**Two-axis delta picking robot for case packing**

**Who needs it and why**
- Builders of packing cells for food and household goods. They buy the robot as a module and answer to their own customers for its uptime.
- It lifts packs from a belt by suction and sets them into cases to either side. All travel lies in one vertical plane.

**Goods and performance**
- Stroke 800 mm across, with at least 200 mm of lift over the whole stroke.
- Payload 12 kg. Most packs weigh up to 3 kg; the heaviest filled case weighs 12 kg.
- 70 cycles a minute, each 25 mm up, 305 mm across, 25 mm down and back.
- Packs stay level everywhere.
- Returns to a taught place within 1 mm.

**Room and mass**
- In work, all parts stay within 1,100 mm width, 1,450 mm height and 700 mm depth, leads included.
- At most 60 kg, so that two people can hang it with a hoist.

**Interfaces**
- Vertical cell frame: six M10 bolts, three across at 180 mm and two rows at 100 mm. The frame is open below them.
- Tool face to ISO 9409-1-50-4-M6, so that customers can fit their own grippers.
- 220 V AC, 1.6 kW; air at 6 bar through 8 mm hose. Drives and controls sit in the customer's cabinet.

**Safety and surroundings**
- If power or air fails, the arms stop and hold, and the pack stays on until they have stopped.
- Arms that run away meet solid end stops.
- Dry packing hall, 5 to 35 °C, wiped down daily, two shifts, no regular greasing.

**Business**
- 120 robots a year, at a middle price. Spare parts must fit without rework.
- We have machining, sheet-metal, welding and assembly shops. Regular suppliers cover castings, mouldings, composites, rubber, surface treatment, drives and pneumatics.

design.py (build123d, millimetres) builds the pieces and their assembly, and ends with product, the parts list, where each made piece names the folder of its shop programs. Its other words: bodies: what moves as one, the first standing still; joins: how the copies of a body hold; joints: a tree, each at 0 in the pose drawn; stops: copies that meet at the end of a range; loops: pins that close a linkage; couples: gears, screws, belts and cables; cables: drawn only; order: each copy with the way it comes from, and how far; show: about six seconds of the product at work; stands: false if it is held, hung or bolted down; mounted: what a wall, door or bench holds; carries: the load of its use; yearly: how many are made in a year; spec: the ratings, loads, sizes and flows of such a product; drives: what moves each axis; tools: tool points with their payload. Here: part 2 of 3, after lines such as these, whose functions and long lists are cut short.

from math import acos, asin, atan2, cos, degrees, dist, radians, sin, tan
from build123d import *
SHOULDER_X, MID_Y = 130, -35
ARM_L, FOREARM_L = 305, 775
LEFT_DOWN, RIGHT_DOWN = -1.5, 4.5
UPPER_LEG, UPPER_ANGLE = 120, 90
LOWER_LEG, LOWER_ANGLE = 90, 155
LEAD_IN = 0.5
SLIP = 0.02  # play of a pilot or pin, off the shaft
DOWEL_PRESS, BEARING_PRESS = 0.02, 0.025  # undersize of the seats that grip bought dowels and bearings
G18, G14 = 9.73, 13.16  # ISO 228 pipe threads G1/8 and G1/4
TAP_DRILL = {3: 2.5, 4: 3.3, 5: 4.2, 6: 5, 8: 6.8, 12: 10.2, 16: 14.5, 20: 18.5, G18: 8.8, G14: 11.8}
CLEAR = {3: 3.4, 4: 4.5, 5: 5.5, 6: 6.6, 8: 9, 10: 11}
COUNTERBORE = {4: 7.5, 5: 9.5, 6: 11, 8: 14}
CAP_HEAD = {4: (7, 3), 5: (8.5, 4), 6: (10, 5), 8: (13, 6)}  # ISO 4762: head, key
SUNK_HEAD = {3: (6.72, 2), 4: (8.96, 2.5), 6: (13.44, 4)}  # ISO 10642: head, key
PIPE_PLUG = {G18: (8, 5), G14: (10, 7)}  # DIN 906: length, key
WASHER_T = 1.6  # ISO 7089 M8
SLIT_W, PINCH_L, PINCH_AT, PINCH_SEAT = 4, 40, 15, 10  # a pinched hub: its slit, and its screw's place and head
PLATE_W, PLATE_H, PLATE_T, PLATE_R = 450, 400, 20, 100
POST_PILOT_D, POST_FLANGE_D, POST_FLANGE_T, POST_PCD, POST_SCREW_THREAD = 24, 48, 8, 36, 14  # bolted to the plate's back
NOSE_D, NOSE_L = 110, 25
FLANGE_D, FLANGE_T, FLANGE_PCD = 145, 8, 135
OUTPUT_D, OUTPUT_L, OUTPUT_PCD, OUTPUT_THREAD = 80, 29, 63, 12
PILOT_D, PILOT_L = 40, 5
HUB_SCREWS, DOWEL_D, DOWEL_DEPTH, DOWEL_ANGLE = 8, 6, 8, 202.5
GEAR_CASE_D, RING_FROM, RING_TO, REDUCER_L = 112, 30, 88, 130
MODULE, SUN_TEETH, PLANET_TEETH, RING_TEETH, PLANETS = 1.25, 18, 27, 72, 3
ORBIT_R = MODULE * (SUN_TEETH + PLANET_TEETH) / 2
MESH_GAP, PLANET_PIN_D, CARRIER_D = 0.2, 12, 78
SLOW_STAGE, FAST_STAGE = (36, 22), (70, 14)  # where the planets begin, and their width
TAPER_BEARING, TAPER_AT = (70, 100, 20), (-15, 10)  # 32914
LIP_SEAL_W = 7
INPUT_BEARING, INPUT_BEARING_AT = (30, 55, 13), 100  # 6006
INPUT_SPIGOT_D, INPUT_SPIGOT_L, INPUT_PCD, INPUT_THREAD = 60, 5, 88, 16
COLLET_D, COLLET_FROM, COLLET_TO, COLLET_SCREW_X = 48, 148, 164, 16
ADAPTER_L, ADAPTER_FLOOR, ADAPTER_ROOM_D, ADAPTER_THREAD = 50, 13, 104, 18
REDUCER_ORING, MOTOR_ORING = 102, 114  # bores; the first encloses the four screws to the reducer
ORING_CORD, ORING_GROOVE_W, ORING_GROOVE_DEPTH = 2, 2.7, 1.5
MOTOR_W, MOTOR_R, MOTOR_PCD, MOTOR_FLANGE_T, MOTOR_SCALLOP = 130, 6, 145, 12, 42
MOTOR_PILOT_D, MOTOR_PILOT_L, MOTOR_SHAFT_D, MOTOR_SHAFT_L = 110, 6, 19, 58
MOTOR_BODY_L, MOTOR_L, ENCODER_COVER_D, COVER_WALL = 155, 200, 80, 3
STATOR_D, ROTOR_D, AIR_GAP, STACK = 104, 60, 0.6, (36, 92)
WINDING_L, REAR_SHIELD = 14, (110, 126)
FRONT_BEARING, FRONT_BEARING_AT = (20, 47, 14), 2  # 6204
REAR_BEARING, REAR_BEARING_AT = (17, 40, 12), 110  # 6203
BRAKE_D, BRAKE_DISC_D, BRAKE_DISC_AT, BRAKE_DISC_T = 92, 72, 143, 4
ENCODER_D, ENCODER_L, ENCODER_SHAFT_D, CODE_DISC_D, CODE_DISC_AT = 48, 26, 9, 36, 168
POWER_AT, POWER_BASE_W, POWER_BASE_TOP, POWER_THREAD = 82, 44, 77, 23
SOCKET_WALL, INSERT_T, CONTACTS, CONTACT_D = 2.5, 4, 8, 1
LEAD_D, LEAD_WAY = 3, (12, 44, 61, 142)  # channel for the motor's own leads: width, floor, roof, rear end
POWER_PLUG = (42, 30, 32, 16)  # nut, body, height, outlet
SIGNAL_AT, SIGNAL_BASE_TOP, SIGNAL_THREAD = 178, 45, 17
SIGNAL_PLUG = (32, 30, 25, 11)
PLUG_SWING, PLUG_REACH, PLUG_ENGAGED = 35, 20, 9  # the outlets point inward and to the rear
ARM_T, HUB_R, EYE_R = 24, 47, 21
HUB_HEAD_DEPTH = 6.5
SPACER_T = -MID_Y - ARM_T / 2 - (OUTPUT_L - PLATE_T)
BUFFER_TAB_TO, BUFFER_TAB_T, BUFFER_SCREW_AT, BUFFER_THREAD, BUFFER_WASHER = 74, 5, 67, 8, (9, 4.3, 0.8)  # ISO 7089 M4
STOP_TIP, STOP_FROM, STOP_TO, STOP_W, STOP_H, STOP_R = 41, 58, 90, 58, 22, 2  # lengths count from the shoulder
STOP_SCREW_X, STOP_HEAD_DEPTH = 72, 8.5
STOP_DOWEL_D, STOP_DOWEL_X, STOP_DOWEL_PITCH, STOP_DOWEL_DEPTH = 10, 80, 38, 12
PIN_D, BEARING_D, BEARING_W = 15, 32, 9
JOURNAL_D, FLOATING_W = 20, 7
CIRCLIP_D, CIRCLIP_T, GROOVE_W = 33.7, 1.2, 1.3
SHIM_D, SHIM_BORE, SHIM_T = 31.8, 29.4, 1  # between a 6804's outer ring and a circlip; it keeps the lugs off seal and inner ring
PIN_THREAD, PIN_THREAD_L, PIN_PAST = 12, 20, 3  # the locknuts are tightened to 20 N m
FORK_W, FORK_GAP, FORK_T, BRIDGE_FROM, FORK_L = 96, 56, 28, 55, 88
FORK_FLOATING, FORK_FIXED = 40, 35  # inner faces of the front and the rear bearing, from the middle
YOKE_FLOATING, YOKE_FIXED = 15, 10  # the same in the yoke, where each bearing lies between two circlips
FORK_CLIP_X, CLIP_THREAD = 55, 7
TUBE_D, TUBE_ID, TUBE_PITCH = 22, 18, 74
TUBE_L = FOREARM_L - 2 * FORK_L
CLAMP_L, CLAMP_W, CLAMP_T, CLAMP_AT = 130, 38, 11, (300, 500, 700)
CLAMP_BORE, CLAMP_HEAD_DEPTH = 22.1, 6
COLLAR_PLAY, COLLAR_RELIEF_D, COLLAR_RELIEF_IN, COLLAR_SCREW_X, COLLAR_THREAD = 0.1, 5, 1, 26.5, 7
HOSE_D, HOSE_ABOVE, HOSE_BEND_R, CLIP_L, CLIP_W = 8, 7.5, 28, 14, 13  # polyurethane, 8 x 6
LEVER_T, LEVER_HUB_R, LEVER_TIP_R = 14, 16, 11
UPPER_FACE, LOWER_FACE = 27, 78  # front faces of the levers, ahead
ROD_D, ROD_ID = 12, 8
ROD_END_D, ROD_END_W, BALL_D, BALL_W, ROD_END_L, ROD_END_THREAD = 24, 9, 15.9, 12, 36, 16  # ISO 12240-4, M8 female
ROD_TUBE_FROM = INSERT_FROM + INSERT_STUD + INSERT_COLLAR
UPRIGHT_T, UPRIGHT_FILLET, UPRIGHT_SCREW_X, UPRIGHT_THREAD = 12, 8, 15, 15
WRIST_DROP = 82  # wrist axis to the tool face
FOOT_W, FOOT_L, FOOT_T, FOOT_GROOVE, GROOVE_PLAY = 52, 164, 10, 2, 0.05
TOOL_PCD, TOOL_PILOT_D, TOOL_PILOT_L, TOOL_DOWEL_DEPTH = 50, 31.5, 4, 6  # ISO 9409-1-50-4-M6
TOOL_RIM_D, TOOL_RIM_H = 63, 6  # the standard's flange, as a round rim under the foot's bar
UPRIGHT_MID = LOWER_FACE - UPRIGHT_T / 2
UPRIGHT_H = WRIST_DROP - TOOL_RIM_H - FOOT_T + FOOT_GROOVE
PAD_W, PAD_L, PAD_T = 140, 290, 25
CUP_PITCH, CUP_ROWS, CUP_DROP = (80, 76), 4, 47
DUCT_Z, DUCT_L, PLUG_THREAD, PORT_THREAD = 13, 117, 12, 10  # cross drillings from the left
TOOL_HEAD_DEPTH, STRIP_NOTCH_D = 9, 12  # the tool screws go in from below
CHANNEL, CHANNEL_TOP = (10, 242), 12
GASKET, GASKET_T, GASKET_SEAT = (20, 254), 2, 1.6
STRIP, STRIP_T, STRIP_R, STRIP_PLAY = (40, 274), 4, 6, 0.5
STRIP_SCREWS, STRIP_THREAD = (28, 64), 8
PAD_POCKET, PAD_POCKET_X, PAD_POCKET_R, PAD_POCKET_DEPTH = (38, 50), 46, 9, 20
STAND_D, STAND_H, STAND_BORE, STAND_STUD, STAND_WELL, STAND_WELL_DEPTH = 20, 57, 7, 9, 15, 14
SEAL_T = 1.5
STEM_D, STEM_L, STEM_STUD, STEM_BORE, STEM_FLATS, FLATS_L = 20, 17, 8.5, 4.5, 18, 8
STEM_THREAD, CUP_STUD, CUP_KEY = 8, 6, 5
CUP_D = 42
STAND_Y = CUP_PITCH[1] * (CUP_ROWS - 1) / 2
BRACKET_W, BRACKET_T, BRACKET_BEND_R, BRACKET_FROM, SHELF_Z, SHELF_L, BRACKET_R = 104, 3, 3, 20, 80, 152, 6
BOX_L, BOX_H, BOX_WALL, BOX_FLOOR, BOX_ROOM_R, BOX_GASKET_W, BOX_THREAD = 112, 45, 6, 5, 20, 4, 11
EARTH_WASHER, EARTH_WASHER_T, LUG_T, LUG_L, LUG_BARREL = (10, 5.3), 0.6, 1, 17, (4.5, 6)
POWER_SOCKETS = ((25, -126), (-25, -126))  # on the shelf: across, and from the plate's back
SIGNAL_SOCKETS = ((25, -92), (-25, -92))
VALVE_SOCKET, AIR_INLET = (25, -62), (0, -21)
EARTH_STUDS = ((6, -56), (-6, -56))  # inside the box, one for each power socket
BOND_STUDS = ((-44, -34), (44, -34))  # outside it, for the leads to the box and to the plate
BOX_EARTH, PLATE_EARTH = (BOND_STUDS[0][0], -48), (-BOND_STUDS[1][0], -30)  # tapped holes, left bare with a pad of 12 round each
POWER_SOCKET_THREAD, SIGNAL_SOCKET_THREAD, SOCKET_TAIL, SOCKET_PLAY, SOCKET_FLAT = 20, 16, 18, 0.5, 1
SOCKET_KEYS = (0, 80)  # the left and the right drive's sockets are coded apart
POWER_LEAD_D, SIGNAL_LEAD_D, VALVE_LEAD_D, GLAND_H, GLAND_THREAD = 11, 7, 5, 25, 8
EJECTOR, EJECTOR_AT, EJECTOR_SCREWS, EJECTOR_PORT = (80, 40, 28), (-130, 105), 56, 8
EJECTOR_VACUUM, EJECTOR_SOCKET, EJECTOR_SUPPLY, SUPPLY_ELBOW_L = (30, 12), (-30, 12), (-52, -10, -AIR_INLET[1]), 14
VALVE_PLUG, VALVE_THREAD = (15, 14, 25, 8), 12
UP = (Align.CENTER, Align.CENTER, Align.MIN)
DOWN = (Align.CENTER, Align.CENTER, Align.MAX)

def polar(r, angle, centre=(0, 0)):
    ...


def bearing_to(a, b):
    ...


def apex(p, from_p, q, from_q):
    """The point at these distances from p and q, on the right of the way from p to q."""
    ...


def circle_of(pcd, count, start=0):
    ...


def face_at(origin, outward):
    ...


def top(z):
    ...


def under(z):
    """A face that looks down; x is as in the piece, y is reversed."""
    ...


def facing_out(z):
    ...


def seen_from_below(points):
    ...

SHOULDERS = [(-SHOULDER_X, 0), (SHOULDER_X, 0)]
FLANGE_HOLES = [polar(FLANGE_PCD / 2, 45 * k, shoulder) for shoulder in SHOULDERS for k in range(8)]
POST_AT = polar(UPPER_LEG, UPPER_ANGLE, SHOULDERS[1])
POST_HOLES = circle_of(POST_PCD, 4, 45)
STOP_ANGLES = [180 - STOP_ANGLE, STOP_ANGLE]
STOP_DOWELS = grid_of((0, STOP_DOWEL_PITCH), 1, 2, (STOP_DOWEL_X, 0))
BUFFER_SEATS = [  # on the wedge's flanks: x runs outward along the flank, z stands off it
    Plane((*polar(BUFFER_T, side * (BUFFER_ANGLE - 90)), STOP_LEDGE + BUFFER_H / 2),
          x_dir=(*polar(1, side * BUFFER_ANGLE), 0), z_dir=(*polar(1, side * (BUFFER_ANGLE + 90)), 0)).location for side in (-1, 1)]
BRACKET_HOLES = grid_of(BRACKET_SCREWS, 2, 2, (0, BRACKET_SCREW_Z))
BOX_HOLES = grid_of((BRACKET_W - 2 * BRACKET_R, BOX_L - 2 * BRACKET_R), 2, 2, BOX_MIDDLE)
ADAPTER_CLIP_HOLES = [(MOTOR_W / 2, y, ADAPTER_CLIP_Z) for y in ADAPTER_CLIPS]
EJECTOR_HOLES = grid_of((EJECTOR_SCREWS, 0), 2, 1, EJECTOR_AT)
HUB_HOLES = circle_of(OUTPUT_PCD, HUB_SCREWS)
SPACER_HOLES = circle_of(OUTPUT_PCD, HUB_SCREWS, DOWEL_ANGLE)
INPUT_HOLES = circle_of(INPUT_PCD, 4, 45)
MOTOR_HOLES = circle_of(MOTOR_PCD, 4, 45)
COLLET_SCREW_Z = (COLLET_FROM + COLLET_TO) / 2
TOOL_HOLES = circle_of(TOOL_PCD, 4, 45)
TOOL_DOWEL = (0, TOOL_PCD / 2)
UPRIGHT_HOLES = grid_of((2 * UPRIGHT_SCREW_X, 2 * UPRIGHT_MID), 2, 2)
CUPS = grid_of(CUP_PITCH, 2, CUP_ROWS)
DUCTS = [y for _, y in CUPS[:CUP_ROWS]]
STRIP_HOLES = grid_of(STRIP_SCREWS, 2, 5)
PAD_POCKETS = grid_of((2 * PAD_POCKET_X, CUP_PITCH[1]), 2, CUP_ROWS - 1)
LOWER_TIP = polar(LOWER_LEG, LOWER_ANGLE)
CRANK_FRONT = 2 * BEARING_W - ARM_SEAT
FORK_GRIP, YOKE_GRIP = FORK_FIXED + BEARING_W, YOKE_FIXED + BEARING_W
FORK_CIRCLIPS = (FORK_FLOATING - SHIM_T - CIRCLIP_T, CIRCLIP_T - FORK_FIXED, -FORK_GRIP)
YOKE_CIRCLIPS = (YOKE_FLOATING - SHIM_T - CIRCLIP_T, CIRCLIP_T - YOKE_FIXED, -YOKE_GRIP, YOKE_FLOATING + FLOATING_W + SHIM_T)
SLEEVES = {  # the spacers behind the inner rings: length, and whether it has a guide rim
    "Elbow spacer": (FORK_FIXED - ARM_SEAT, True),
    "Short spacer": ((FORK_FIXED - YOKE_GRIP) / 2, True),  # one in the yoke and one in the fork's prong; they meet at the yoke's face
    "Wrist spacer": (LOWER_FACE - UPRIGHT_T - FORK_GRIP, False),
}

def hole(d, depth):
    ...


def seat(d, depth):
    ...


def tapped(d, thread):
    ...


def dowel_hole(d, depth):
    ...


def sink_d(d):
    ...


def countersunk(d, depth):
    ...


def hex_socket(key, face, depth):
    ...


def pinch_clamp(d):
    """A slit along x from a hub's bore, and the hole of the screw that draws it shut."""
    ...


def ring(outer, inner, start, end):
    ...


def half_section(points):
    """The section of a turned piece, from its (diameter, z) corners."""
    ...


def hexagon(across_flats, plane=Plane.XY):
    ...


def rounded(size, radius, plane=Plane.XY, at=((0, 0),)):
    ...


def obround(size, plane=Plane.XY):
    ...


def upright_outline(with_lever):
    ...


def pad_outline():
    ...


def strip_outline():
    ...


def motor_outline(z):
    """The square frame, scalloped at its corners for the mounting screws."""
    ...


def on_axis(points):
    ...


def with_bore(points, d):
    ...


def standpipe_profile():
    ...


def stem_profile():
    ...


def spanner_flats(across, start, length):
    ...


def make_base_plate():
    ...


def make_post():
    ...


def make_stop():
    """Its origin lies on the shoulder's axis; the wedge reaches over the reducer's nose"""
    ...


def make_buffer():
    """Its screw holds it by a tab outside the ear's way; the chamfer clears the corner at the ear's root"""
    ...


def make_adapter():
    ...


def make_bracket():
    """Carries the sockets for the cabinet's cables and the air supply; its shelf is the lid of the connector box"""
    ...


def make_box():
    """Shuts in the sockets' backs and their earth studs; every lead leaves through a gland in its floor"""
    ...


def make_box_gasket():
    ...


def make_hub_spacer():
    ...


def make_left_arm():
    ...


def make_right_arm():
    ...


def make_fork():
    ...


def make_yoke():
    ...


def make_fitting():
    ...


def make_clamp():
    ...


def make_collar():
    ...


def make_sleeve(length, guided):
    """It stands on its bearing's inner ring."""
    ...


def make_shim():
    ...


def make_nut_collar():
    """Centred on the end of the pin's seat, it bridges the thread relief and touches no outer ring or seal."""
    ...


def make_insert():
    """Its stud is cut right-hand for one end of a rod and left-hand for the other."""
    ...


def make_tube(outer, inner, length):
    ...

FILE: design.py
SHORT_TUBE_L, LONG_TUBE_L = ARM_L - 2 * ROD_TUBE_FROM, FOREARM_L - 2 * ROD_TUBE_FROM


def make_short_tube():
    return make_tube(ROD_D, ROD_ID, SHORT_TUBE_L)


# ======== Wrist and gripper

def make_upright(with_lever):
    """The rear one is clamped in the pin's stack; the front one finds its place on the journal and is pinched there."""
    with BuildPart() as upright:
        extrude(upright_outline(with_lever), amount=UPRIGHT_T / 2, both=True)
        with Locations(top(UPRIGHT_T / 2), under(-UPRIGHT_T / 2)):
            seat(JOURNAL_D if with_lever else PIN_D, UPRIGHT_T)
        with Locations(*[face_at((side * UPRIGHT_SCREW_X, -UPRIGHT_H, 0), (0, -1, 0)) for side in (-1, 1)]):
            tapped(6, UPRIGHT_THREAD)
        if with_lever:
            with Locations((*LOWER_TIP, UPRIGHT_T / 2)):
                hole(8, UPRIGHT_T)
            with Locations(Rot(0, 0, -90)):
                pinch_clamp(5)
    return upright.part


def make_front_upright():
    return make_upright(True)


def make_rear_upright():
    return make_upright(False)


def make_foot():
    """A bar across the uprights, with the round rim of the tool face under it; its origin lies on that face."""
    height = TOOL_RIM_H + FOOT_T
    with BuildPart() as foot:
        Cylinder((TOOL_RIM_D - SLIP) / 2, TOOL_RIM_H, align=UP)
        chamfer(foot.edges().sort_by(Axis.Z)[0], LEAD_IN)
        with Locations(top(TOOL_RIM_H)):
            Box(FOOT_W, FOOT_L, FOOT_T, align=UP)
        with Locations(top(height)):
            with GridLocations(0, 2 * UPRIGHT_MID, 1, 2):
                Box(FOOT_W, UPRIGHT_T + 2 * GROOVE_PLAY, FOOT_GROOVE, align=DOWN, mode=Mode.SUBTRACT)
            with Locations(*TOOL_HOLES):
                hole(6, height)
        with Locations(under(TOOL_RIM_H)), Locations(*UPRIGHT_HOLES):
            countersunk(6, FOOT_T)
        with Locations(under(0)):
            seat(TOOL_PILOT_D, TOOL_PILOT_L + 1)
            with Locations(*seen_from_below([TOOL_DOWEL])):
                seat(DOWEL_D, height)
    return foot.part


STRIP_RECESS = [size + 2 * STRIP_PLAY for size in STRIP]
GASKET_RECESS = [size + 2 * STRIP_PLAY for size in GASKET]


def make_suction_plate():
    """A channel along the underside feeds four cross drillings, each of which serves two cups."""
    with BuildPart() as pad:
        extrude(pad_outline(), amount=PAD_T)
        Cylinder((TOOL_PILOT_D - SLIP) / 2, PAD_T + TOOL_PILOT_L, align=UP)
        chamfer(pad.edges().sort_by(Axis.Z)[-1], LEAD_IN)
        extrude(rounded(STRIP_RECESS, STRIP_R + STRIP_PLAY), amount=STRIP_T, mode=Mode.SUBTRACT)
        extrude(obround(GASKET_RECESS), amount=STRIP_T + GASKET_SEAT, mode=Mode.SUBTRACT)
        extrude(obround(CHANNEL), amount=CHANNEL_TOP, mode=Mode.SUBTRACT)
        extrude(rounded(PAD_POCKET, PAD_POCKET_R, at=PAD_POCKETS), amount=PAD_POCKET_DEPTH, mode=Mode.SUBTRACT)
        with Locations(*[face_at((-PAD_W / 2, y, DUCT_Z), (-1, 0, 0)) for y in DUCTS]):
            hole(G14, PLUG_THREAD)
            hole(TAP_DRILL[G14], DUCT_L)
        with Locations(under(0)):
            with Locations(*CUPS):
                hole(G18, PORT_THREAD)
                hole(TAP_DRILL[G18], DUCT_Z)
            with Locations(*TOOL_HOLES):
                hole(CLEAR[6], PAD_T)
                hole(COUNTERBORE[6], TOOL_HEAD_DEPTH)
        with Locations(under(STRIP_T)), Locations(*STRIP_HOLES):
            tapped(4, STRIP_THREAD)
        with Locations(top(PAD_T)):
            with Locations(TOOL_DOWEL):
                dowel_hole(DOWEL_D - DOWEL_PRESS, TOOL_DOWEL_DEPTH)
            with Locations((0, STAND_Y)):
                tapped(G14, PORT_THREAD)
    return pad.part


def make_strip():
    with BuildPart() as strip:
        extrude(strip_outline(), amount=STRIP_T)
        with Locations(under(0)), Locations(*STRIP_HOLES):
            countersunk(4, STRIP_T)
    return strip.part


def make_gasket():
    with BuildPart() as gasket:
        extrude(obround(GASKET), amount=GASKET_T)
        extrude(obround(CHANNEL), amount=GASKET_T, mode=Mode.SUBTRACT)
    return gasket.part


def make_standpipe():
    with BuildPart() as pipe:
        revolve(half_section(with_bore(standpipe_profile(), STAND_BORE)), Axis.Z)
        with Locations(top(STAND_H)):
            hole(STAND_WELL, STAND_WELL_DEPTH)
        with Locations(top(STAND_H - STAND_WELL_DEPTH)):
            tapped(G18, PORT_THREAD)
        spanner_flats(STEM_FLATS, 0, FLATS_L)
    return pipe.part


def make_stem():
    with BuildPart() as stem:
        revolve(half_section(with_bore(stem_profile(), STEM_BORE)), Axis.Z)
        with Locations(under(-STEM_L)):
            tapped(G18, STEM_THREAD)
        spanner_flats(STEM_FLATS, -FLATS_L, FLATS_L)
    return stem.part


# ======== Bought: the two-stage planetary reducer. Gears are drawn at their pitch circles

SUN_D, PLANET_D, RING_D = MODULE * SUN_TEETH, MODULE * PLANET_TEETH - 2 * MESH_GAP, MODULE * RING_TEETH
PLANET_PLACES = circle_of(2 * ORBIT_R, PLANETS)
END_PLAY = 0.2


def make_reducer_nose():
    cup_d, width = TAPER_BEARING[1:]
    with BuildPart() as nose:
        revolve(half_section([
            (cup_d, -NOSE_L), (NOSE_D - SLIP - 2, -NOSE_L), (NOSE_D - SLIP, 1 - NOSE_L), (NOSE_D - SLIP, 0), (FLANGE_D, 0),
            (FLANGE_D, FLANGE_T), (GEAR_CASE_D, FLANGE_T), (GEAR_CASE_D, RING_FROM), (cup_d, RING_FROM), (cup_d, TAPER_AT[1]),
            (cup_d - 8, TAPER_AT[1]), (cup_d - 8, TAPER_AT[0] + width), (cup_d, TAPER_AT[0] + width)]), Axis.Z)
        with Locations(top(FLANGE_T)), PolarLocations(FLANGE_PCD / 2, 8):
            hole(CLEAR[5], FLANGE_T)
    return nose.part


def make_ring_gear():
    with BuildPart() as gear:
        ring(GEAR_CASE_D, RING_D, RING_FROM, RING_TO)
    return gear.part


def make_input_cover():
    _, seat_d, width = INPUT_BEARING
    with BuildPart() as cover:
        revolve(half_section([
            (RING_D, RING_TO), (GEAR_CASE_D, RING_TO), (GEAR_CASE_D, REDUCER_L), (INPUT_SPIGOT_D - SLIP, REDUCER_L),
            (INPUT_SPIGOT_D - SLIP, REDUCER_L + INPUT_SPIGOT_L), (seat_d - 8, REDUCER_L + INPUT_SPIGOT_L), (seat_d - 8, INPUT_BEARING_AT + width),
            (seat_d, INPUT_BEARING_AT + width), (seat_d, INPUT_BEARING_AT), (RING_D, INPUT_BEARING_AT)]), Axis.Z)
        with Locations(top(REDUCER_L)), Locations(*INPUT_HOLES):
            tapped(8, INPUT_THREAD)
    return cover.part


def planet_pins(stage):
    with Locations(top(stage[0] - END_PLAY)), Locations(*PLANET_PLACES):
        Cylinder((PLANET_PIN_D - 2 * SLIP) / 2, stage[1] + 2 * END_PLAY, align=UP)
    with Locations(top(sum(stage) + END_PLAY)), Locations(*PLANET_PLACES):
        Cylinder(PLANET_PIN_D / 2 + 3, 1.5, align=UP)


def make_reducer_output():
    """The output flange, in one with the slow stage's planet carrier."""
    journal = TAPER_BEARING[0]
    with BuildPart() as output:
        revolve(half_section(on_axis([
            (OUTPUT_D, -OUTPUT_L), (OUTPUT_D, TAPER_AT[0]), (journal, TAPER_AT[0]), (journal, RING_FROM),
            (CARRIER_D, RING_FROM), (CARRIER_D, SLOW_STAGE[0] - END_PLAY)])), Axis.Z)
        planet_pins(SLOW_STAGE)
        with Locations(under(-OUTPUT_L)):
            seat(PILOT_D, PILOT_L + 3)
            with Locations(*SPACER_HOLES):
                hole(6, OUTPUT_THREAD)
            with Locations((OUTPUT_PCD / 2, 0)):
                seat(DOWEL_D, DOWEL_DEPTH - 1)
    return output.part


def make_middle_carrier():
    """The fast stage's planet carrier, in one with the slow stage's sun."""
    disc = sum(SLOW_STAGE) + 3
    with BuildPart() as carrier:
        revolve(half_section(on_axis([
            (SUN_D, SLOW_STAGE[0]), (SUN_D, disc), (CARRIER_D, disc), (CARRIER_D, FAST_STAGE[0] - END_PLAY)])), Axis.Z)
        planet_pins(FAST_STAGE)
    return carrier.part


def make_planet(stage):
    with BuildPart() as planet:
        ring(PLANET_D, PLANET_PIN_D, 0, stage[1])
    return planet.part


def make_reducer_input():
    """The fast stage's sun, in one with the slit collet that grips the motor shaft."""
    journal, shaft_end = INPUT_BEARING[0], REDUCER_L + ADAPTER_L - MOTOR_SHAFT_L
    with BuildPart() as shaft:
        revolve(half_section(on_axis([
            (SUN_D, FAST_STAGE[0]), (SUN_D, INPUT_BEARING_AT - 4), (journal + 6, INPUT_BEARING_AT - 4), (journal + 6, INPUT_BEARING_AT),
            (journal, INPUT_BEARING_AT), (journal, INPUT_BEARING_AT + INPUT_BEARING[2]), (journal + 4, INPUT_BEARING_AT + INPUT_BEARING[2]),
            (journal + 4, COLLET_FROM), (COLLET_D, COLLET_FROM), (COLLET_D, COLLET_TO)])), Axis.Z)
        with Locations(top(COLLET_TO)):
            seat(MOTOR_SHAFT_D, COLLET_TO - shaft_end + 2)
            Box(COLLET_D, 2, COLLET_TO - REDUCER_L, align=(Align.MIN, Align.CENTER, Align.MAX), mode=Mode.SUBTRACT)
        with Locations(face_at((COLLET_SCREW_X, COLLET_D / 2, COLLET_SCREW_Z), (0, 1, 0))):
            hole(COUNTERBORE[6], COLLET_D / 2 - 7)
            hole(CLEAR[6], COLLET_D / 2)
            hole(6, COLLET_D)
    return shaft.part


def make_race(bearing, outer):
    """One ring of a bearing; rolling elements and seals are drawn as part of the outer one"""
    bore, outside, width = bearing
    parting = bore + 0.32 * (outside - bore)
    with BuildPart() as race:
        ring(*((outside, parting + 0.1) if outer else (parting, bore)), 0, width)
    return race.part


def make_lip_seal():
    outside, lip = TAPER_BEARING[1], OUTPUT_D
    with BuildPart() as seal:
        revolve(half_section([(outside, 0), (outside, LIP_SEAL_W), (outside - 3, LIP_SEAL_W), (outside - 3, 1.5), (lip + 5, 1.5),
                              (lip + 5, LIP_SEAL_W - 1), (lip, LIP_SEAL_W - 2), (lip + 2, 0)]), Axis.Z)
    return seal.part


# ======== Bought: the servo motor with brake and encoder

def make_motor_flange():
    _, seat_d, width = FRONT_BEARING
    with BuildPart() as flange:
        extrude(rounded((MOTOR_W, MOTOR_W), MOTOR_R), amount=MOTOR_FLANGE_T)
        Cylinder((MOTOR_PILOT_D - SLIP) / 2, MOTOR_PILOT_L, align=DOWN)
        Cylinder(seat_d / 2 + 6, FRONT_BEARING_AT + width, align=UP)
        with Locations(top(FRONT_BEARING_AT + width)):
            hole(seat_d, width)
            hole(FRONT_BEARING[0] + 12, FRONT_BEARING_AT + width + MOTOR_PILOT_L)
        with Locations(top(MOTOR_FLANGE_T)), Locations(*MOTOR_HOLES):
            hole(CLEAR[8], MOTOR_FLANGE_T)
    return flange.part


def lead_way():
    width, floor, roof, end = LEAD_WAY
    with Locations((0, (floor + roof) / 2, POWER_AT)):
        Box(width, roof - floor, end - POWER_AT, align=UP, mode=Mode.SUBTRACT)


def make_motor_frame():
    socket = face_at((0, MOTOR_W / 2, POWER_AT), (0, 1, 0))
    base_h = POWER_BASE_TOP - MOTOR_W / 2
    with BuildPart() as frame:
        extrude(motor_outline(MOTOR_FLANGE_T), amount=REAR_SHIELD[0] - MOTOR_FLANGE_T)
        with Locations(top(REAR_SHIELD[0])):
            hole(STATOR_D, REAR_SHIELD[0])
        extrude(rounded((POWER_BASE_W, POWER_BASE_W), 4, socket), amount=base_h)
        with Locations(socket):
            Cylinder(POWER_THREAD / 2, base_h + PLUG_ENGAGED, align=UP)
        with Locations(socket.offset(base_h + PLUG_ENGAGED)):
            hole(POWER_THREAD - 2 * SOCKET_WALL, POWER_BASE_TOP + PLUG_ENGAGED - STATOR_D / 2)
        lead_way()
    return frame.part


def make_motor_rear():
    """The rear end shield, which also houses the brake."""
    _, seat_d, width = REAR_BEARING
    with BuildPart() as shield:
        extrude(motor_outline(REAR_SHIELD[0]), amount=MOTOR_BODY_L - REAR_SHIELD[0])
        with Locations(top(MOTOR_BODY_L - COVER_WALL)):
            hole(BRAKE_D + 6, MOTOR_BODY_L - COVER_WALL - REAR_SHIELD[1])
        with Locations(under(REAR_BEARING_AT)):
            hole(seat_d, width)
            hole(REAR_BEARING[0] + 12, MOTOR_BODY_L)
        lead_way()
    return shield.part


def make_stator():
    """Stack and winding as one ring"""
    bore = ROTOR_D + 2 * AIR_GAP
    with BuildPart() as stator:
        ring(STATOR_D, bore, *STACK)
        ring(STATOR_D - 10, bore + 6, STACK[0] - WINDING_L, STACK[1] + WINDING_L)
    return stator.part


def make_rotor():
    front, rear = FRONT_BEARING_AT + FRONT_BEARING[2], REAR_BEARING_AT
    with BuildPart() as rotor:
        revolve(half_section(on_axis([
            (MOTOR_SHAFT_D - 2, -MOTOR_SHAFT_L), (MOTOR_SHAFT_D, 1 - MOTOR_SHAFT_L), (MOTOR_SHAFT_D, -MOTOR_PILOT_L),
            (FRONT_BEARING[0], -MOTOR_PILOT_L), (FRONT_BEARING[0], front), (FRONT_BEARING[0] + 6, front), (FRONT_BEARING[0] + 6, STACK[0]),
            (ROTOR_D, STACK[0]), (ROTOR_D, STACK[1]), (REAR_BEARING[0] + 6, STACK[1]), (REAR_BEARING[0] + 6, rear), (REAR_BEARING[0], rear),
            (REAR_BEARING[0], MOTOR_BODY_L - COVER_WALL), (ENCODER_SHAFT_D, MOTOR_BODY_L - COVER_WALL), (ENCODER_SHAFT_D, CODE_DISC_AT + 2)])), Axis.Z)
    return rotor.part


def make_brake():
    """Magnet body, sprung armature and end plate, round the friction disc."""
    bore, near, far = REAR_BEARING[0] + 12, BRAKE_DISC_AT - END_PLAY, BRAKE_DISC_AT + BRAKE_DISC_T + END_PLAY
    with BuildPart() as brake:
        revolve(half_section([(bore, REAR_SHIELD[1]), (BRAKE_D, REAR_SHIELD[1]), (BRAKE_D, far + 3), (bore, far + 3), (bore, far),
                              (BRAKE_DISC_D + 4, far), (BRAKE_DISC_D + 4, near), (bore, near)]), Axis.Z)
    return brake.part


def make_brake_disc():
    return make_tube(BRAKE_DISC_D, REAR_BEARING[0], BRAKE_DISC_T)


def make_code_disc():
    return make_tube(CODE_DISC_D, ENCODER_SHAFT_D, 2)


def make_encoder():
    """The reading head, with its board over the code disc."""
    with BuildPart() as encoder:
        revolve(half_section([(ENCODER_D, MOTOR_BODY_L), (ENCODER_D, MOTOR_BODY_L + ENCODER_L), (0, MOTOR_BODY_L + ENCODER_L),
                              (0, CODE_DISC_AT + 3), (CODE_DISC_D + 4, CODE_DISC_AT + 3), (CODE_DISC_D + 4, MOTOR_BODY_L)]), Axis.Z)
    return encoder.part

def make_encoder_cover():
    socket = face_at((0, ENCODER_COVER_D / 2 - COVER_WALL, SIGNAL_AT), (0, 1, 0))
    base_h = SIGNAL_BASE_TOP - ENCODER_COVER_D / 2 + COVER_WALL
    with BuildPart() as cover:
        with Locations(top(MOTOR_BODY_L)):
            Cylinder(ENCODER_COVER_D / 2, MOTOR_L - MOTOR_BODY_L, align=UP)
        fillet(cover.edges().sort_by(Axis.Z)[-1], COVER_WALL)
        with Locations(socket):
            Cylinder(SIGNAL_PLUG[0] / 2, base_h, align=UP)
            Cylinder(SIGNAL_THREAD / 2, base_h + PLUG_ENGAGED, align=UP)
        with Locations(socket.offset(base_h + PLUG_ENGAGED)):
            hole(SIGNAL_THREAD - 2 * SOCKET_WALL, base_h + PLUG_ENGAGED + COVER_WALL)
        with Locations(under(MOTOR_BODY_L)):
            hole(ENCODER_COVER_D - 2 * COVER_WALL, MOTOR_L - MOTOR_BODY_L - COVER_WALL)
    return cover.part


# ======== Bought: connectors and air parts

def outlet_height(plug):
    return plug[2] - plug[3] / 2 - 3


def make_angled_plug(plug, thread):
    nut_d, body_d, height, outlet_d = plug
    with BuildPart() as body:
        Cylinder(body_d / 2, height, align=UP)
        fillet(body.edges().sort_by(Axis.Z)[-1], 2)
        Cylinder(nut_d / 2, PLUG_ENGAGED + 1, align=UP)
        with Locations(face_at((0, 0, outlet_height(plug)), (1, 0, 0))):
            Cylinder(outlet_d / 2, PLUG_REACH, align=UP)
        with Locations(under(0)):
            hole(thread, PLUG_ENGAGED + 1)
    return body.part


def make_contacts(thread):
    """The pin insert of a motor's socket."""
    d = thread - 2 * SOCKET_WALL
    with BuildPart() as insert:
        Cylinder(d / 2, INSERT_T, align=UP)
        with PolarLocations(d / 3, CONTACTS):
            Cylinder(CONTACT_D / 2, PLUG_ENGAGED, align=UP)
    return insert.part


def make_panel_socket(thread, mouth_d, key_angle=0):
    with BuildPart() as socket:
        extrude(hexagon(thread + 6), amount=4)
        Cylinder(mouth_d / 2, SOCKET_TAIL, align=UP)
        Cylinder(thread / 2, SOCKET_TAIL, align=DOWN)
        with Locations((thread - SOCKET_FLAT, 0)):
            Box(thread, thread, SOCKET_TAIL, align=DOWN, mode=Mode.SUBTRACT)
        with Locations(top(SOCKET_TAIL)):
            hole(mouth_d - 4, SOCKET_TAIL - 6)
            with PolarLocations(mouth_d / 2 - 2, 1, key_angle):
                Box(2, 1.5, SOCKET_TAIL - 6, align=DOWN)  # the key
    return socket.part


def make_gland(thread, lead_d):
    """Body, seal and dome nut as one, closed on its lead"""
    with BuildPart() as gland:
        extrude(hexagon(thread + 4), amount=4)
        revolve(half_section(on_axis([(thread, -GLAND_THREAD), (thread, GLAND_H - 4), (lead_d + 4, GLAND_H)])), Axis.Z)
        extrude(hexagon(thread + 4, top(10)), amount=8)
        Hole(lead_d / 2)
    return gland.part


def make_bulkhead_union():
    with BuildPart() as union:
        extrude(hexagon(SIGNAL_SOCKET_THREAD + 3), amount=4)
        Cylinder(SIGNAL_SOCKET_THREAD / 2 - 1, SOCKET_TAIL, align=UP)
        Cylinder(SIGNAL_SOCKET_THREAD / 2, SOCKET_TAIL, align=DOWN)
        Hole(HOSE_D / 2)
    return union.part


def make_earth_lug():
    """A ring terminal; its barrel points along -y."""
    barrel_d, barrel_l = LUG_BARREL
    with BuildPart() as lug:
        with BuildSketch():
            Circle(EARTH_WASHER[0] / 2)
            Rectangle(barrel_d, LUG_L - barrel_l + 1, align=(Align.CENTER, Align.MAX))
            Circle(EARTH_WASHER[1] / 2, mode=Mode.SUBTRACT)
        extrude(amount=LUG_T)
        with Locations(face_at((0, -LUG_L, barrel_d / 2 - LUG_T / 2), (0, -1, 0))):
            Cylinder(barrel_d / 2, barrel_l, align=DOWN)
    return lug.part


def make_ejector():
    """Valves, vacuum switch, vacuum port and socket on top; at one end, the supply's elbow, which points along -y."""
    length, width, height = EJECTOR
    with BuildPart() as ejector:
        extrude(rounded((length, width), 3), amount=height)
        with Locations(top(height)):
            with GridLocations(14, 0, 3, 1):
                Box(12, width - 6, 16, align=UP)
            with Locations(EJECTOR_SOCKET):
                Cylinder(VALVE_THREAD / 2, PLUG_ENGAGED, align=UP)
            with Locations(EJECTOR_VACUUM):
                Cylinder(7, EJECTOR_PORT, align=UP)
                Cylinder(HOSE_D / 2, EJECTOR_PORT, align=UP, mode=Mode.SUBTRACT)
            with GridLocations(EJECTOR_SCREWS, 0, 2, 1):
                hole(CLEAR[4], height)
        with Locations(face_at(EJECTOR_SUPPLY, (1, 0, 0))):
            Cylinder(5, -EJECTOR_SUPPLY[0] - length / 2, align=UP)
        with Locations(face_at(EJECTOR_SUPPLY, (0, -1, 0))), Locations(top(SUPPLY_ELBOW_L)):
            Cylinder(7, SUPPLY_ELBOW_L + 7, align=DOWN)
            hole(HOSE_D, EJECTOR_PORT)
    return ejector.part


def make_push_in():
    height = STAND_WELL_DEPTH + 4
    with BuildPart() as fitting:
        revolve(half_section([(HOSE_D, height), (13, height), (13, height - 2), (14, height - 2), (14, 0), (G18, 0), (G18, -7),
                              (6, -7), (6, 2), (HOSE_D, 2)]), Axis.Z)
    return fitting.part


def make_pipe_plug(d):
    """Its taper thread is drawn parallel"""
    length, key = PIPE_PLUG[d]
    with BuildPart() as plug:
        Cylinder(d / 2, length, align=DOWN)
        hex_socket(key, 0, length / 2)
    return plug.part


def make_hose_clip():
    with BuildPart() as clip:
        Box(CLIP_L, CLIP_W, HOSE_ABOVE + 3, align=UP)
        with Locations(face_at((CLIP_L / 2, 0, HOSE_ABOVE), (1, 0, 0))):
            hole(HOSE_D, CLIP_L)
        with Locations(top(HOSE_ABOVE - HOSE_D / 2)):
            Cylinder(sink_d(3) / 2, HOSE_D, align=UP, mode=Mode.SUBTRACT)
            countersunk(3, HOSE_ABOVE)
    return clip.part


def make_hose_bend():
    """A clip with a quarter bend, which takes the hose in from above."""
    with BuildPart() as bend:
        add(make_hose_clip())
        with BuildSketch(Plane.YZ.offset(-CLIP_L / 2)):
            with Locations((0, HOSE_ABOVE + 3)):
                Rectangle(CLIP_W, HOSE_D + 1, align=(Align.CENTER, Align.MAX))
            with Locations((0, HOSE_ABOVE)):
                Circle(HOSE_D / 2, mode=Mode.SUBTRACT)
        revolve(axis=Axis((-CLIP_L / 2, 0, HOSE_ABOVE + HOSE_BEND_R), (0, 1, 0)), revolution_arc=90)
    return bend.part


CUP_H = CUP_DROP - SEAL_T - STEM_L
CUP_ANCHOR = [(14, 0), (14, -2), (10, -2), (10, -5), (15, -5), (15, -7)]  # the part of the insert that the cup is moulded on


def make_cup():
    with BuildPart() as cup:
        revolve(half_section([
            (19, 0), (19, -7), (21, -10), (21, -12), (16, -17), (16, -20), (CUP_D, 1 - CUP_H), (CUP_D, -CUP_H),
            (CUP_D - 2, -CUP_H), (12, -20), (12, -16.5), (17, -11.5), (8, -10.5), (8, CUP_ANCHOR[-1][1]), *CUP_ANCHOR[::-1]]), Axis.Z)
    return cup.part


def make_cup_insert():
    """Its bore is plain: one uncovered cup leaks more than the ejector draws, so the vacuum switch sees it."""
    with BuildPart() as insert:
        revolve(half_section(with_bore([(G18, CUP_STUD), (G18, 0), *CUP_ANCHOR], STEM_BORE)), Axis.Z)
        extrude(hexagon(CUP_KEY, top(CUP_ANCHOR[-1][1])), amount=CUP_KEY, mode=Mode.SUBTRACT)
    return insert.part


# ======== Bought: standard parts

def make_cap_screw(d, length):
    head_d, key = CAP_HEAD[d]
    with BuildPart() as screw:
        revolve(half_section(on_axis([(0.9 * head_d, d), (head_d, 0.9 * d), (head_d, 0), (d, 0), (d, 0.6 - length), (d - 1.2, -length)])), Axis.Z)
        hex_socket(key, d, 0.55 * d)
    return screw.part


def make_sunk_screw(d, length):
    head_d, key = SUNK_HEAD[d]
    with BuildPart() as screw:
        revolve(half_section(on_axis([(head_d, 0), (d, (d - head_d) / 2), (d, 0.1 * d - length), (0.8 * d, -length)])), Axis.Z)
        hex_socket(key, 0, 0.44 * d)
    return screw.part


def make_nut(d, across_flats, height, collar=0):
    with BuildPart() as nut:
        extrude(hexagon(across_flats), amount=height)
        revolve(half_section(on_axis([(across_flats, 0), (1.2 * across_flats, 0.08 * across_flats),
                                      (1.2 * across_flats, height - 0.08 * across_flats), (across_flats, height)])), Axis.Z, mode=Mode.INTERSECT)
        if collar:
            with Locations(top(height)):
                Cone(0.47 * across_flats, 0.4 * across_flats, collar, align=UP)
        Hole(d / 2)
    return nut.part


def make_dowel(d, length):
    with BuildPart() as dowel:
        Cylinder(d / 2, length, align=UP)
        chamfer(dowel.edges().filter_by(GeomType.CIRCLE), d / 10)
    return dowel.part


def make_circlip():
    with BuildPart() as clip:
        with BuildSketch():
            Circle(CIRCLIP_D / 2)
            with Locations((0.6, 0)):
                Circle(CIRCLIP_D / 2 - 2.6, mode=Mode.SUBTRACT)
            with Locations(polar(13.8, 22), polar(13.8, -22)):
                Circle(2.6)
                Circle(1.2, mode=Mode.SUBTRACT)
            Rectangle(CIRCLIP_D, 5.6, align=(Align.MIN, Align.CENTER), mode=Mode.SUBTRACT)
        extrude(amount=CIRCLIP_T)
    return clip.part


def make_oring(bore):
    with BuildPart() as oring:
        Torus((bore + ORING_CORD) / 2, ORING_CORD / 2)
    return oring.part


def make_rod_end():
    with BuildPart() as housing:
        Cylinder(ROD_END_D / 2, ROD_END_W)
        with Locations(face_at((ROD_END_L, 0, 0), (1, 0, 0))):
            Cylinder(6.25, ROD_END_L - ROD_END_D / 2 - 2, align=DOWN)
            Cylinder(8, 5, align=DOWN)
        with Locations(face_at((ROD_END_D / 2 + 2, 0, 0), (1, 0, 0))):
            Cone(ROD_END_W / 2 - 0.5, 6.25, 4, align=DOWN)
        with Locations((ROD_END_L, 0, 0)), Locations((0, 0, 9), (0, 0, -9)):
            Box(ROD_END_L, ROD_END_D, 5, mode=Mode.SUBTRACT)
        with Locations(face_at((ROD_END_L, 0, 0), (1, 0, 0))):
            hole(8, ROD_END_THREAD)
        Sphere(BALL_D / 2 + SLIP, mode=Mode.SUBTRACT)
    return housing.part


def make_rod_ball():
    with BuildPart() as ball:
        Sphere(BALL_D / 2)
        Box(BALL_D, BALL_D, BALL_W, mode=Mode.INTERSECT)
        Hole(4)
    return ball.part


# ======== Where everything stands

def flat(point, angle=0, ahead=0):
    """In the working plane, at a point measured from between the shoulders; the piece's z points to the front."""
    return Pos(point[0], MID_Y - ahead, SHOULDER_Z + point[1]) * Rot(90, 0, 0) * Rot(0, 0, angle)


FLIP = Rot(180, 0, 0)  # z to the rear, x kept
ALONG_X, ALONG_Y = Rot(0, 90, 0), Rot(-90, 0, 0)  # z laid along x, or along y


def behind(point, angle=180, back=0):
    """On the back of the plate, z to the rear; at 180 degrees the piece's y points up."""
    return flat(point, angle, MID_Y - PLATE_T - back) * FLIP


def shift(z):
    return Pos(0, 0, z)


ARM_ANGLES = [180 + LEFT_DOWN, -RIGHT_DOWN]
LEFT_ELBOW, RIGHT_ELBOW = [polar(ARM_L, angle, shoulder) for shoulder, angle in zip(SHOULDERS, ARM_ANGLES)]
WRIST = apex(LEFT_ELBOW, FOREARM_L, RIGHT_ELBOW, FOREARM_L)
SHOULDER_Z = WRIST_DROP + PAD_T + CUP_DROP - WRIST[1]
LEFT_SLOPE, RIGHT_SLOPE = bearing_to(LEFT_ELBOW, WRIST), bearing_to(RIGHT_ELBOW, WRIST)
CRANK_TOP = polar(UPPER_LEG, UPPER_ANGLE, RIGHT_ELBOW)
CRANK_TIP, WRIST_TIP = polar(LOWER_LEG, LOWER_ANGLE, RIGHT_ELBOW), polar(LOWER_LEG, LOWER_ANGLE, WRIST)
SHORT_PLANE, LONG_PLANE = [face + WASHER_T + BALL_W / 2 for face in (UPPER_FACE, LOWER_FACE)]
HANDS = (-1, 1)

plate_at = flat((0, 0), ahead=MID_Y)
arms_at = [flat(shoulder, angle) for shoulder, angle in zip(SHOULDERS, ARM_ANGLES)]
dowel_angles = [angle + hand * DOWEL_ANGLE for angle, hand in zip(ARM_ANGLES, HANDS)]
spacers_at = [flat(shoulder, angle, -ARM_T / 2 - SPACER_T) for shoulder, angle in zip(SHOULDERS, dowel_angles)]
outputs_at = [behind(shoulder, angle) for shoulder, angle in zip(SHOULDERS, dowel_angles)]
reducers_at = [behind(shoulder) for shoulder in SHOULDERS]
adapters_at = [at * shift(REDUCER_L) for at in reducers_at]
motors_at = [at * shift(ADAPTER_L) for at in adapters_at]
power_plugs_at, signal_plugs_at = [
    [at * Pos(0, height, z) * ALONG_Y * Rot(0, 0, hand * PLUG_SWING - 90) for at, hand in zip(motors_at, HANDS)]
    for height, z in ((POWER_BASE_TOP, POWER_AT), (SIGNAL_BASE_TOP, SIGNAL_AT))]
slow_planets_at = [at * Pos(x, y, SLOW_STAGE[0]) for at in outputs_at for x, y in PLANET_PLACES]
fast_planets_at = [at * Pos(x, y, FAST_STAGE[0]) for at in reducers_at for x, y in PLANET_PLACES]
stops_at = [flat(shoulder, angle, MID_Y) for shoulder, angle in zip(SHOULDERS, STOP_ANGLES)]
buffers_at = [at * flank for at in stops_at for flank in BUFFER_SEATS]
buffer_screws_at = [at * Pos(BUFFER_SCREW_AT, 0, BUFFER_TAB_T) for at in buffers_at]
bracket_at, ejector_at = behind((0, 0)), behind(EJECTOR_AT)
shelf_at = bracket_at * Pos(0, SHELF_Z, 0) * ALONG_Y
box_at = shelf_at * shift(-BRACKET_T)
earth_points_at = [  # z stands off the metal: four studs under the shelf, then the screws in the box and in the plate
    *[box_at * Pos(*at) * Rot(0, 180, 0) for at in EARTH_STUDS], *[box_at * Pos(*at) * FLIP for at in BOND_STUDS],
    box_at * Pos(*BOX_EARTH, -BOX_H) * FLIP, behind(PLATE_EARTH, 0)]
earth_lugs_at = [at * shift(EARTH_WASHER_T) for at in earth_points_at]
power_sockets_at, signal_sockets_at, (valve_socket_at, air_inlet_at) = [
    [shelf_at * Pos(x, y) for x, y in places] for places in (POWER_SOCKETS, SIGNAL_SOCKETS, (VALVE_SOCKET, AIR_INLET))]
UNDER_BOX = FLIP * shift(BRACKET_T + BOX_H)
valve_plug_at = ejector_at * Pos(*EJECTOR_SOCKET, EJECTOR[2]) * Rot(0, 0, 180)

left_fork_at, right_fork_at = flat(LEFT_ELBOW, LEFT_SLOPE), flat(RIGHT_ELBOW, RIGHT_SLOPE)
yoke_at, wrist_fork_at = flat(WRIST, LEFT_SLOPE + 180), flat(WRIST, RIGHT_SLOPE + 180)
left_pin_at, crank_at, wrist_at = flat(LEFT_ELBOW), flat(RIGHT_ELBOW), flat(WRIST)
fittings_at = [at * Pos(FORK_L, 0, side * TUBE_PITCH / 2) * ALONG_X
               for at in (left_fork_at, yoke_at, right_fork_at, wrist_fork_at) for side in (1, -1)]
*clamps_at, collar_at = [left_fork_at * Pos(x, 0, 0) * ALONG_X * Rot(0, 0, 180) for x in CLAMP_AT]
forks_at = [left_fork_at, right_fork_at, wrist_fork_at]
floating_at = [*[at * shift(FORK_FLOATING) for at in forks_at], yoke_at * shift(YOKE_FLOATING)]
fixed_at = [*[at * FLIP * shift(FORK_FIXED) for at in forks_at], yoke_at * FLIP * shift(YOKE_FIXED)]
shims_at = [*[at * shift(-SHIM_T) for at in floating_at], floating_at[-1] * shift(FLOATING_W)]
crank_bearings_at = [crank_at * shift(CRANK_FRONT - k * BEARING_W) for k in (1, 2)]
circlips_at = [at * facing_out(z).location for at, places in (
    *[(fork, FORK_CIRCLIPS) for fork in forks_at], (yoke_at, YOKE_CIRCLIPS), (crank_at, [CRANK_FRONT])) for z in places]
nuts_at = [at * FLIP * shift(grip) for at, grip in ((left_pin_at, FORK_GRIP), (crank_at, FORK_GRIP), (wrist_at, LOWER_FACE))]
levers_at = [flat(RIGHT_ELBOW, angle, face - LEVER_T / 2) for angle, face in ((UPPER_ANGLE, UPPER_FACE), (LOWER_ANGLE, LOWER_FACE))]
pinches_at = [at * Pos(PINCH_AT, PINCH_SEAT, 0) * ALONG_Y for at in (*levers_at, flat(WRIST, -90, UPRIGHT_MID))]
rod_ends_at = [flat(POST_AT, ARM_ANGLES[1], SHORT_PLANE), flat(CRANK_TIP, RIGHT_SLOPE, LONG_PLANE),  # right-hand threads
               flat(CRANK_TOP, ARM_ANGLES[1] + 180, SHORT_PLANE), flat(WRIST_TIP, RIGHT_SLOPE + 180, LONG_PLANE)]  # left-hand threads
clips_at = [adapters_at[0] * Pos(*at) * ALONG_X for at in ADAPTER_CLIP_HOLES]
hose_bend_at = left_fork_at * Pos(FORK_CLIP_X, 0, -FORK_W / 2) * FLIP
foot_at = Pos(WRIST[0], MID_Y, SHOULDER_Z + WRIST[1] - WRIST_DROP)
pad_at = foot_at * shift(-PAD_T)
standpipe_at = foot_at * Pos(0, STAND_Y, SEAL_T)
stems_at = [pad_at * Pos(x, y, -SEAL_T) for x, y in CUPS]

if __name__ == "__main__":
    nose, ring_gear, input_cover, output = make_reducer_nose(), make_ring_gear(), make_input_cover(), make_reducer_output()
    middle, reducer_input, lip_seal = make_middle_carrier(), make_reducer_input(), make_lip_seal()
    slow_planet, fast_planet = make_planet(SLOW_STAGE), make_planet(FAST_STAGE)
    taper_cup, taper_cone = make_race(TAPER_BEARING, True), make_race(TAPER_BEARING, False)
    input_outer, input_inner = make_race(INPUT_BEARING, True), make_race(INPUT_BEARING, False)
    motor_flange, motor_frame, motor_rear, stator, rotor = make_motor_flange(), make_motor_frame(), make_motor_rear(), make_stator(), make_rotor()
    front_outer, front_inner = make_race(FRONT_BEARING, True), make_race(FRONT_BEARING, False)
    rear_outer, rear_inner = make_race(REAR_BEARING, True), make_race(REAR_BEARING, False)
    brake, brake_disc, encoder, code_disc, encoder_cover = make_brake(), make_brake_disc(), make_encoder(), make_code_disc(), make_encoder_cover()
    power_plug, signal_plug = make_angled_plug(POWER_PLUG, POWER_THREAD), make_angled_plug(SIGNAL_PLUG, SIGNAL_THREAD)
    power_contacts, signal_contacts = make_contacts(POWER_THREAD), make_contacts(SIGNAL_THREAD)
    power_gland, signal_gland = make_gland(POWER_SOCKET_THREAD, POWER_LEAD_D), make_gland(SIGNAL_SOCKET_THREAD, SIGNAL_LEAD_D)
    adapter, hub_spacer, fork, fitting, clamp = make_adapter(), make_hub_spacer(), make_fork(), make_fitting(), make_clamp()
    insert, stem, cup, cup_insert, rod_end, rod_ball = make_insert(), make_stem(), make_cup(), make_cup_insert(), make_rod_end(), make_rod_ball()
    forearm_tube = make_tube(TUBE_D, TUBE_ID, TUBE_L)
    sleeve = {name: make_sleeve(*size) for name, size in SLEEVES.items()}
    outer_ring, inner_ring = [make_race((PIN_D, BEARING_D, BEARING_W), outer) for outer in (True, False)]
    floating_outer, floating_inner = [make_race((JOURNAL_D, BEARING_D, FLOATING_W), outer) for outer in (True, False)]
    circlip, nut_collar, stop, hose_clip = make_circlip(), make_nut_collar(), make_stop(), make_hose_clip()
    buffer, buffer_washer, shim = make_buffer(), make_tube(*BUFFER_WASHER), make_shim()
    earth_washer, earth_lug, earth_nut = make_tube(*EARTH_WASHER, EARTH_WASHER_T), make_earth_lug(), make_nut(5, 8, 4.7)
    reducer_oring, motor_oring = make_oring(REDUCER_ORING), make_oring(MOTOR_ORING)
    hub_dowel, stop_dowel = make_dowel(DOWEL_D, 28), make_dowel(STOP_DOWEL_D, 30)
    access_plug, duct_plug = make_pipe_plug(G18), make_pipe_plug(G14)
    m4x12, m4x25, m4x35, m5x10, m5x12, m5x25, m6x20, m6x25, m6x40, m8x25, m8x30 = [
        make_cap_screw(*size) for size in ((4, 12), (4, 25), (4, 35), (5, 10), (5, 12), (5, 25), (6, 20), (6, 25), (6, 40), (8, 25), (8, 30))]
    sunk_m3x8, sunk_m3x10, sunk_m4, sunk_m6 = [make_sunk_screw(*size) for size in ((3, 8), (3, 10), (4, 10), (6, 20))]
    locknut, rod_nut = make_nut(PIN_THREAD, 18, 10.8, 3.6), make_nut(8, 13, 4)
    power_nut, signal_nut = make_nut(POWER_SOCKET_THREAD, 30, 10), make_nut(SIGNAL_SOCKET_THREAD, 24, 8)
    washer, cup_seal = make_tube(16, 8.4, WASHER_T), make_tube(14, 10, SEAL_T)

    assembly = Compound(children=[
        plate_at * make_base_plate(),  # Base plate-1
        plate_at * Pos(*POST_AT) * make_post(),  # Anchor post-1
        *[behind(POST_AT, back=POST_FLANGE_T) * Pos(x, y) * m6x20 for x, y in POST_HOLES],  # Post screw
        *[at * stop for at in stops_at],  # Arm stop
        *[at * Pos(x, y, -STOP_DOWEL_DEPTH) * stop_dowel for at in stops_at for x, y in STOP_DOWELS],  # Stop dowel
        *[at * Pos(STOP_SCREW_X, 0, STOP_H - STOP_HEAD_DEPTH) * m8x30 for at in stops_at],  # Stop screw
        *[at * buffer for at in buffers_at],  # Stop buffer
        *[at * buffer_washer for at in buffer_screws_at],  # Buffer washer
        *[at * shift(BUFFER_WASHER[2]) * m4x12 for at in buffer_screws_at],  # Buffer screw
        bracket_at * make_bracket(),  # Connector bracket-1
        *[behind(p, back=BRACKET_T) * m5x10 for p in BRACKET_HOLES],  # Bracket screw
        *[shelf_at * Pos(*at) * m5x12 for at in (*EARTH_STUDS, *BOND_STUDS)],  # Earth screw
        *[at * earth_washer for at in earth_points_at],  # Earth washer
        *[at * earth_lug for at in earth_lugs_at],  # Earth lug
        *[at * shift(LUG_T) * earth_nut for at in earth_lugs_at[:4]],  # Earth nut
        *[at * shift(LUG_T) * m5x10 for at in earth_lugs_at[4:]],  # Earth bond screw
        power_sockets_at[0] * make_panel_socket(POWER_SOCKET_THREAD, POWER_THREAD, SOCKET_KEYS[0]),  # Power socket-1
        power_sockets_at[1] * make_panel_socket(POWER_SOCKET_THREAD, POWER_THREAD, SOCKET_KEYS[1]),  # Power socket B-1
        signal_sockets_at[0] * make_panel_socket(SIGNAL_SOCKET_THREAD, SIGNAL_THREAD, SOCKET_KEYS[0]),  # Signal socket-1
        signal_sockets_at[1] * make_panel_socket(SIGNAL_SOCKET_THREAD, SIGNAL_THREAD, SOCKET_KEYS[1]),  # Signal socket B-1
        valve_socket_at * make_panel_socket(SIGNAL_SOCKET_THREAD, VALVE_THREAD),  # Valve socket-1
        air_inlet_at * make_bulkhead_union(),  # Air inlet-1
        *[at * FLIP * shift(BRACKET_T) * power_nut for at in power_sockets_at],  # Power socket nut
        *[at * FLIP * shift(BRACKET_T) * signal_nut for at in (*signal_sockets_at, valve_socket_at, air_inlet_at)],  # Socket nut
        box_at * make_box(),  # Connector box-1
        box_at * shift(-(GASKET_SEAT + GASKET_T) / 2) * make_box_gasket(),  # Box gasket-1
        *[shelf_at * Pos(x, y) * m4x12 for x, y in BOX_HOLES],  # Box screw
        *[at * UNDER_BOX * power_gland for at in power_sockets_at],  # Power gland
        *[at * UNDER_BOX * signal_gland for at in signal_sockets_at],  # Signal gland
        valve_socket_at * UNDER_BOX * make_gland(SIGNAL_SOCKET_THREAD, VALVE_LEAD_D),  # Valve gland-1
        ejector_at * make_ejector(),  # Ejector-1
        *[behind(p, back=EJECTOR[2]) * m4x35 for p in EJECTOR_HOLES],  # Ejector screw
        valve_plug_at * make_angled_plug(VALVE_PLUG, VALVE_THREAD),  # Valve plug-1

        *[at * nose for at in reducers_at],  # Reducer nose
        *[at * ring_gear for at in reducers_at],  # Reducer ring gear
        *[at * input_cover for at in reducers_at],  # Reducer input cover
        *[at * shift(-NOSE_L) * lip_seal for at in reducers_at],  # Reducer lip seal
        *[at * shift(z) * taper_cup for at in reducers_at for z in TAPER_AT],  # Output bearing cup
        *[at * shift(z) * taper_cone for at in reducers_at for z in TAPER_AT],  # Output bearing cone
        *[at * output for at in outputs_at],  # Reducer output
        *[at * slow_planet for at in slow_planets_at],  # Slow planet
        *[at * middle for at in reducers_at],  # Reducer middle carrier
        *[at * fast_planet for at in fast_planets_at],  # Fast planet
        *[at * reducer_input for at in reducers_at],  # Reducer input
        *[at * shift(INPUT_BEARING_AT) * input_outer for at in reducers_at],  # Input bearing outer ring
        *[at * shift(INPUT_BEARING_AT) * input_inner for at in reducers_at],  # Input bearing inner ring
        *[at * Pos(COLLET_SCREW_X, 7, COLLET_SCREW_Z) * ALONG_Y * m6x20 for at in reducers_at],  # Collet screw
        *[behind(p, back=FLANGE_T) * m5x25 for p in FLANGE_HOLES],  # Reducer screw
        *[at * adapter for at in adapters_at],  # Motor adapter
        *[at * shift(ORING_GROOVE_DEPTH / 2) * reducer_oring for at in adapters_at],  # Reducer O-ring
        *[at * shift(-ORING_GROOVE_DEPTH / 2) * motor_oring for at in motors_at],  # Motor O-ring
        *[at * Pos(x, y, ADAPTER_FLOOR) * m8x25 for at in adapters_at for x, y in INPUT_HOLES],  # Adapter screw
        *[at * Pos(COLLET_SCREW_X, MOTOR_W / 2, COLLET_SCREW_Z) * ALONG_Y * access_plug for at in reducers_at],  # Access plug

        *[at * motor_flange for at in motors_at],  # Motor flange
        *[at * motor_frame for at in motors_at],  # Motor frame
        *[at * motor_rear for at in motors_at],  # Motor rear shield
        *[at * stator for at in motors_at],  # Motor stator
        *[at * rotor for at in motors_at],  # Motor rotor
        *[at * shift(FRONT_BEARING_AT) * front_outer for at in motors_at],  # Motor front bearing outer ring
        *[at * shift(FRONT_BEARING_AT) * front_inner for at in motors_at],  # Motor front bearing inner ring
        *[at * shift(REAR_BEARING_AT) * rear_outer for at in motors_at],  # Motor rear bearing outer ring
        *[at * shift(REAR_BEARING_AT) * rear_inner for at in motors_at],  # Motor rear bearing inner ring
        *[at * brake for at in motors_at],  # Brake
        *[at * shift(BRAKE_DISC_AT) * brake_disc for at in motors_at],  # Brake disc
        *[at * encoder for at in motors_at],  # Encoder
        *[at * shift(CODE_DISC_AT) * code_disc for at in motors_at],  # Encoder disc
        *[at * encoder_cover for at in motors_at],  # Encoder cover
        *[at * power_contacts for at in power_plugs_at],  # Power contacts
        *[at * signal_contacts for at in signal_plugs_at],  # Encoder contacts
        *[at * Pos(x, y, MOTOR_FLANGE_T) * m8x25 for at in motors_at for x, y in MOTOR_HOLES],  # Motor screw
        *[at * power_plug for at in power_plugs_at],  # Power plug
        *[at * signal_plug for at in signal_plugs_at],  # Encoder plug

        *[at * hub_spacer for at in spacers_at],  # Hub spacer
        *[at * Pos(OUTPUT_PCD / 2, 0, 1 - DOWEL_DEPTH) * hub_dowel for at in spacers_at],  # Hub dowel
        arms_at[0] * make_left_arm(),  # Left upper arm-1
        arms_at[1] * make_right_arm(),  # Right upper arm-1
        *[at * Pos(x, y, ARM_T / 2 - HUB_HEAD_DEPTH) * m6x40 for at in arms_at for x, y in HUB_HOLES],  # Hub screw

        *[at * fork for at in forks_at],  # Fork
        yoke_at * make_yoke(),  # Wrist yoke-1
        *[at * fitting for at in fittings_at],  # Tube fitting
        *[fittings_at[k] * forearm_tube for k in (0, 1, 4, 5)],  # Forearm tube
        *[at * clamp for at in clamps_at],  # Cross clamp
        *[at * Pos(0, CLAMP_W / 2 - CLAMP_HEAD_DEPTH, 0) * ALONG_Y * m4x25 for at in clamps_at],  # Clamp screw
        collar_at * Pos(0, -COLLAR_PLAY, 0) * make_collar(),  # Yoke collar-1
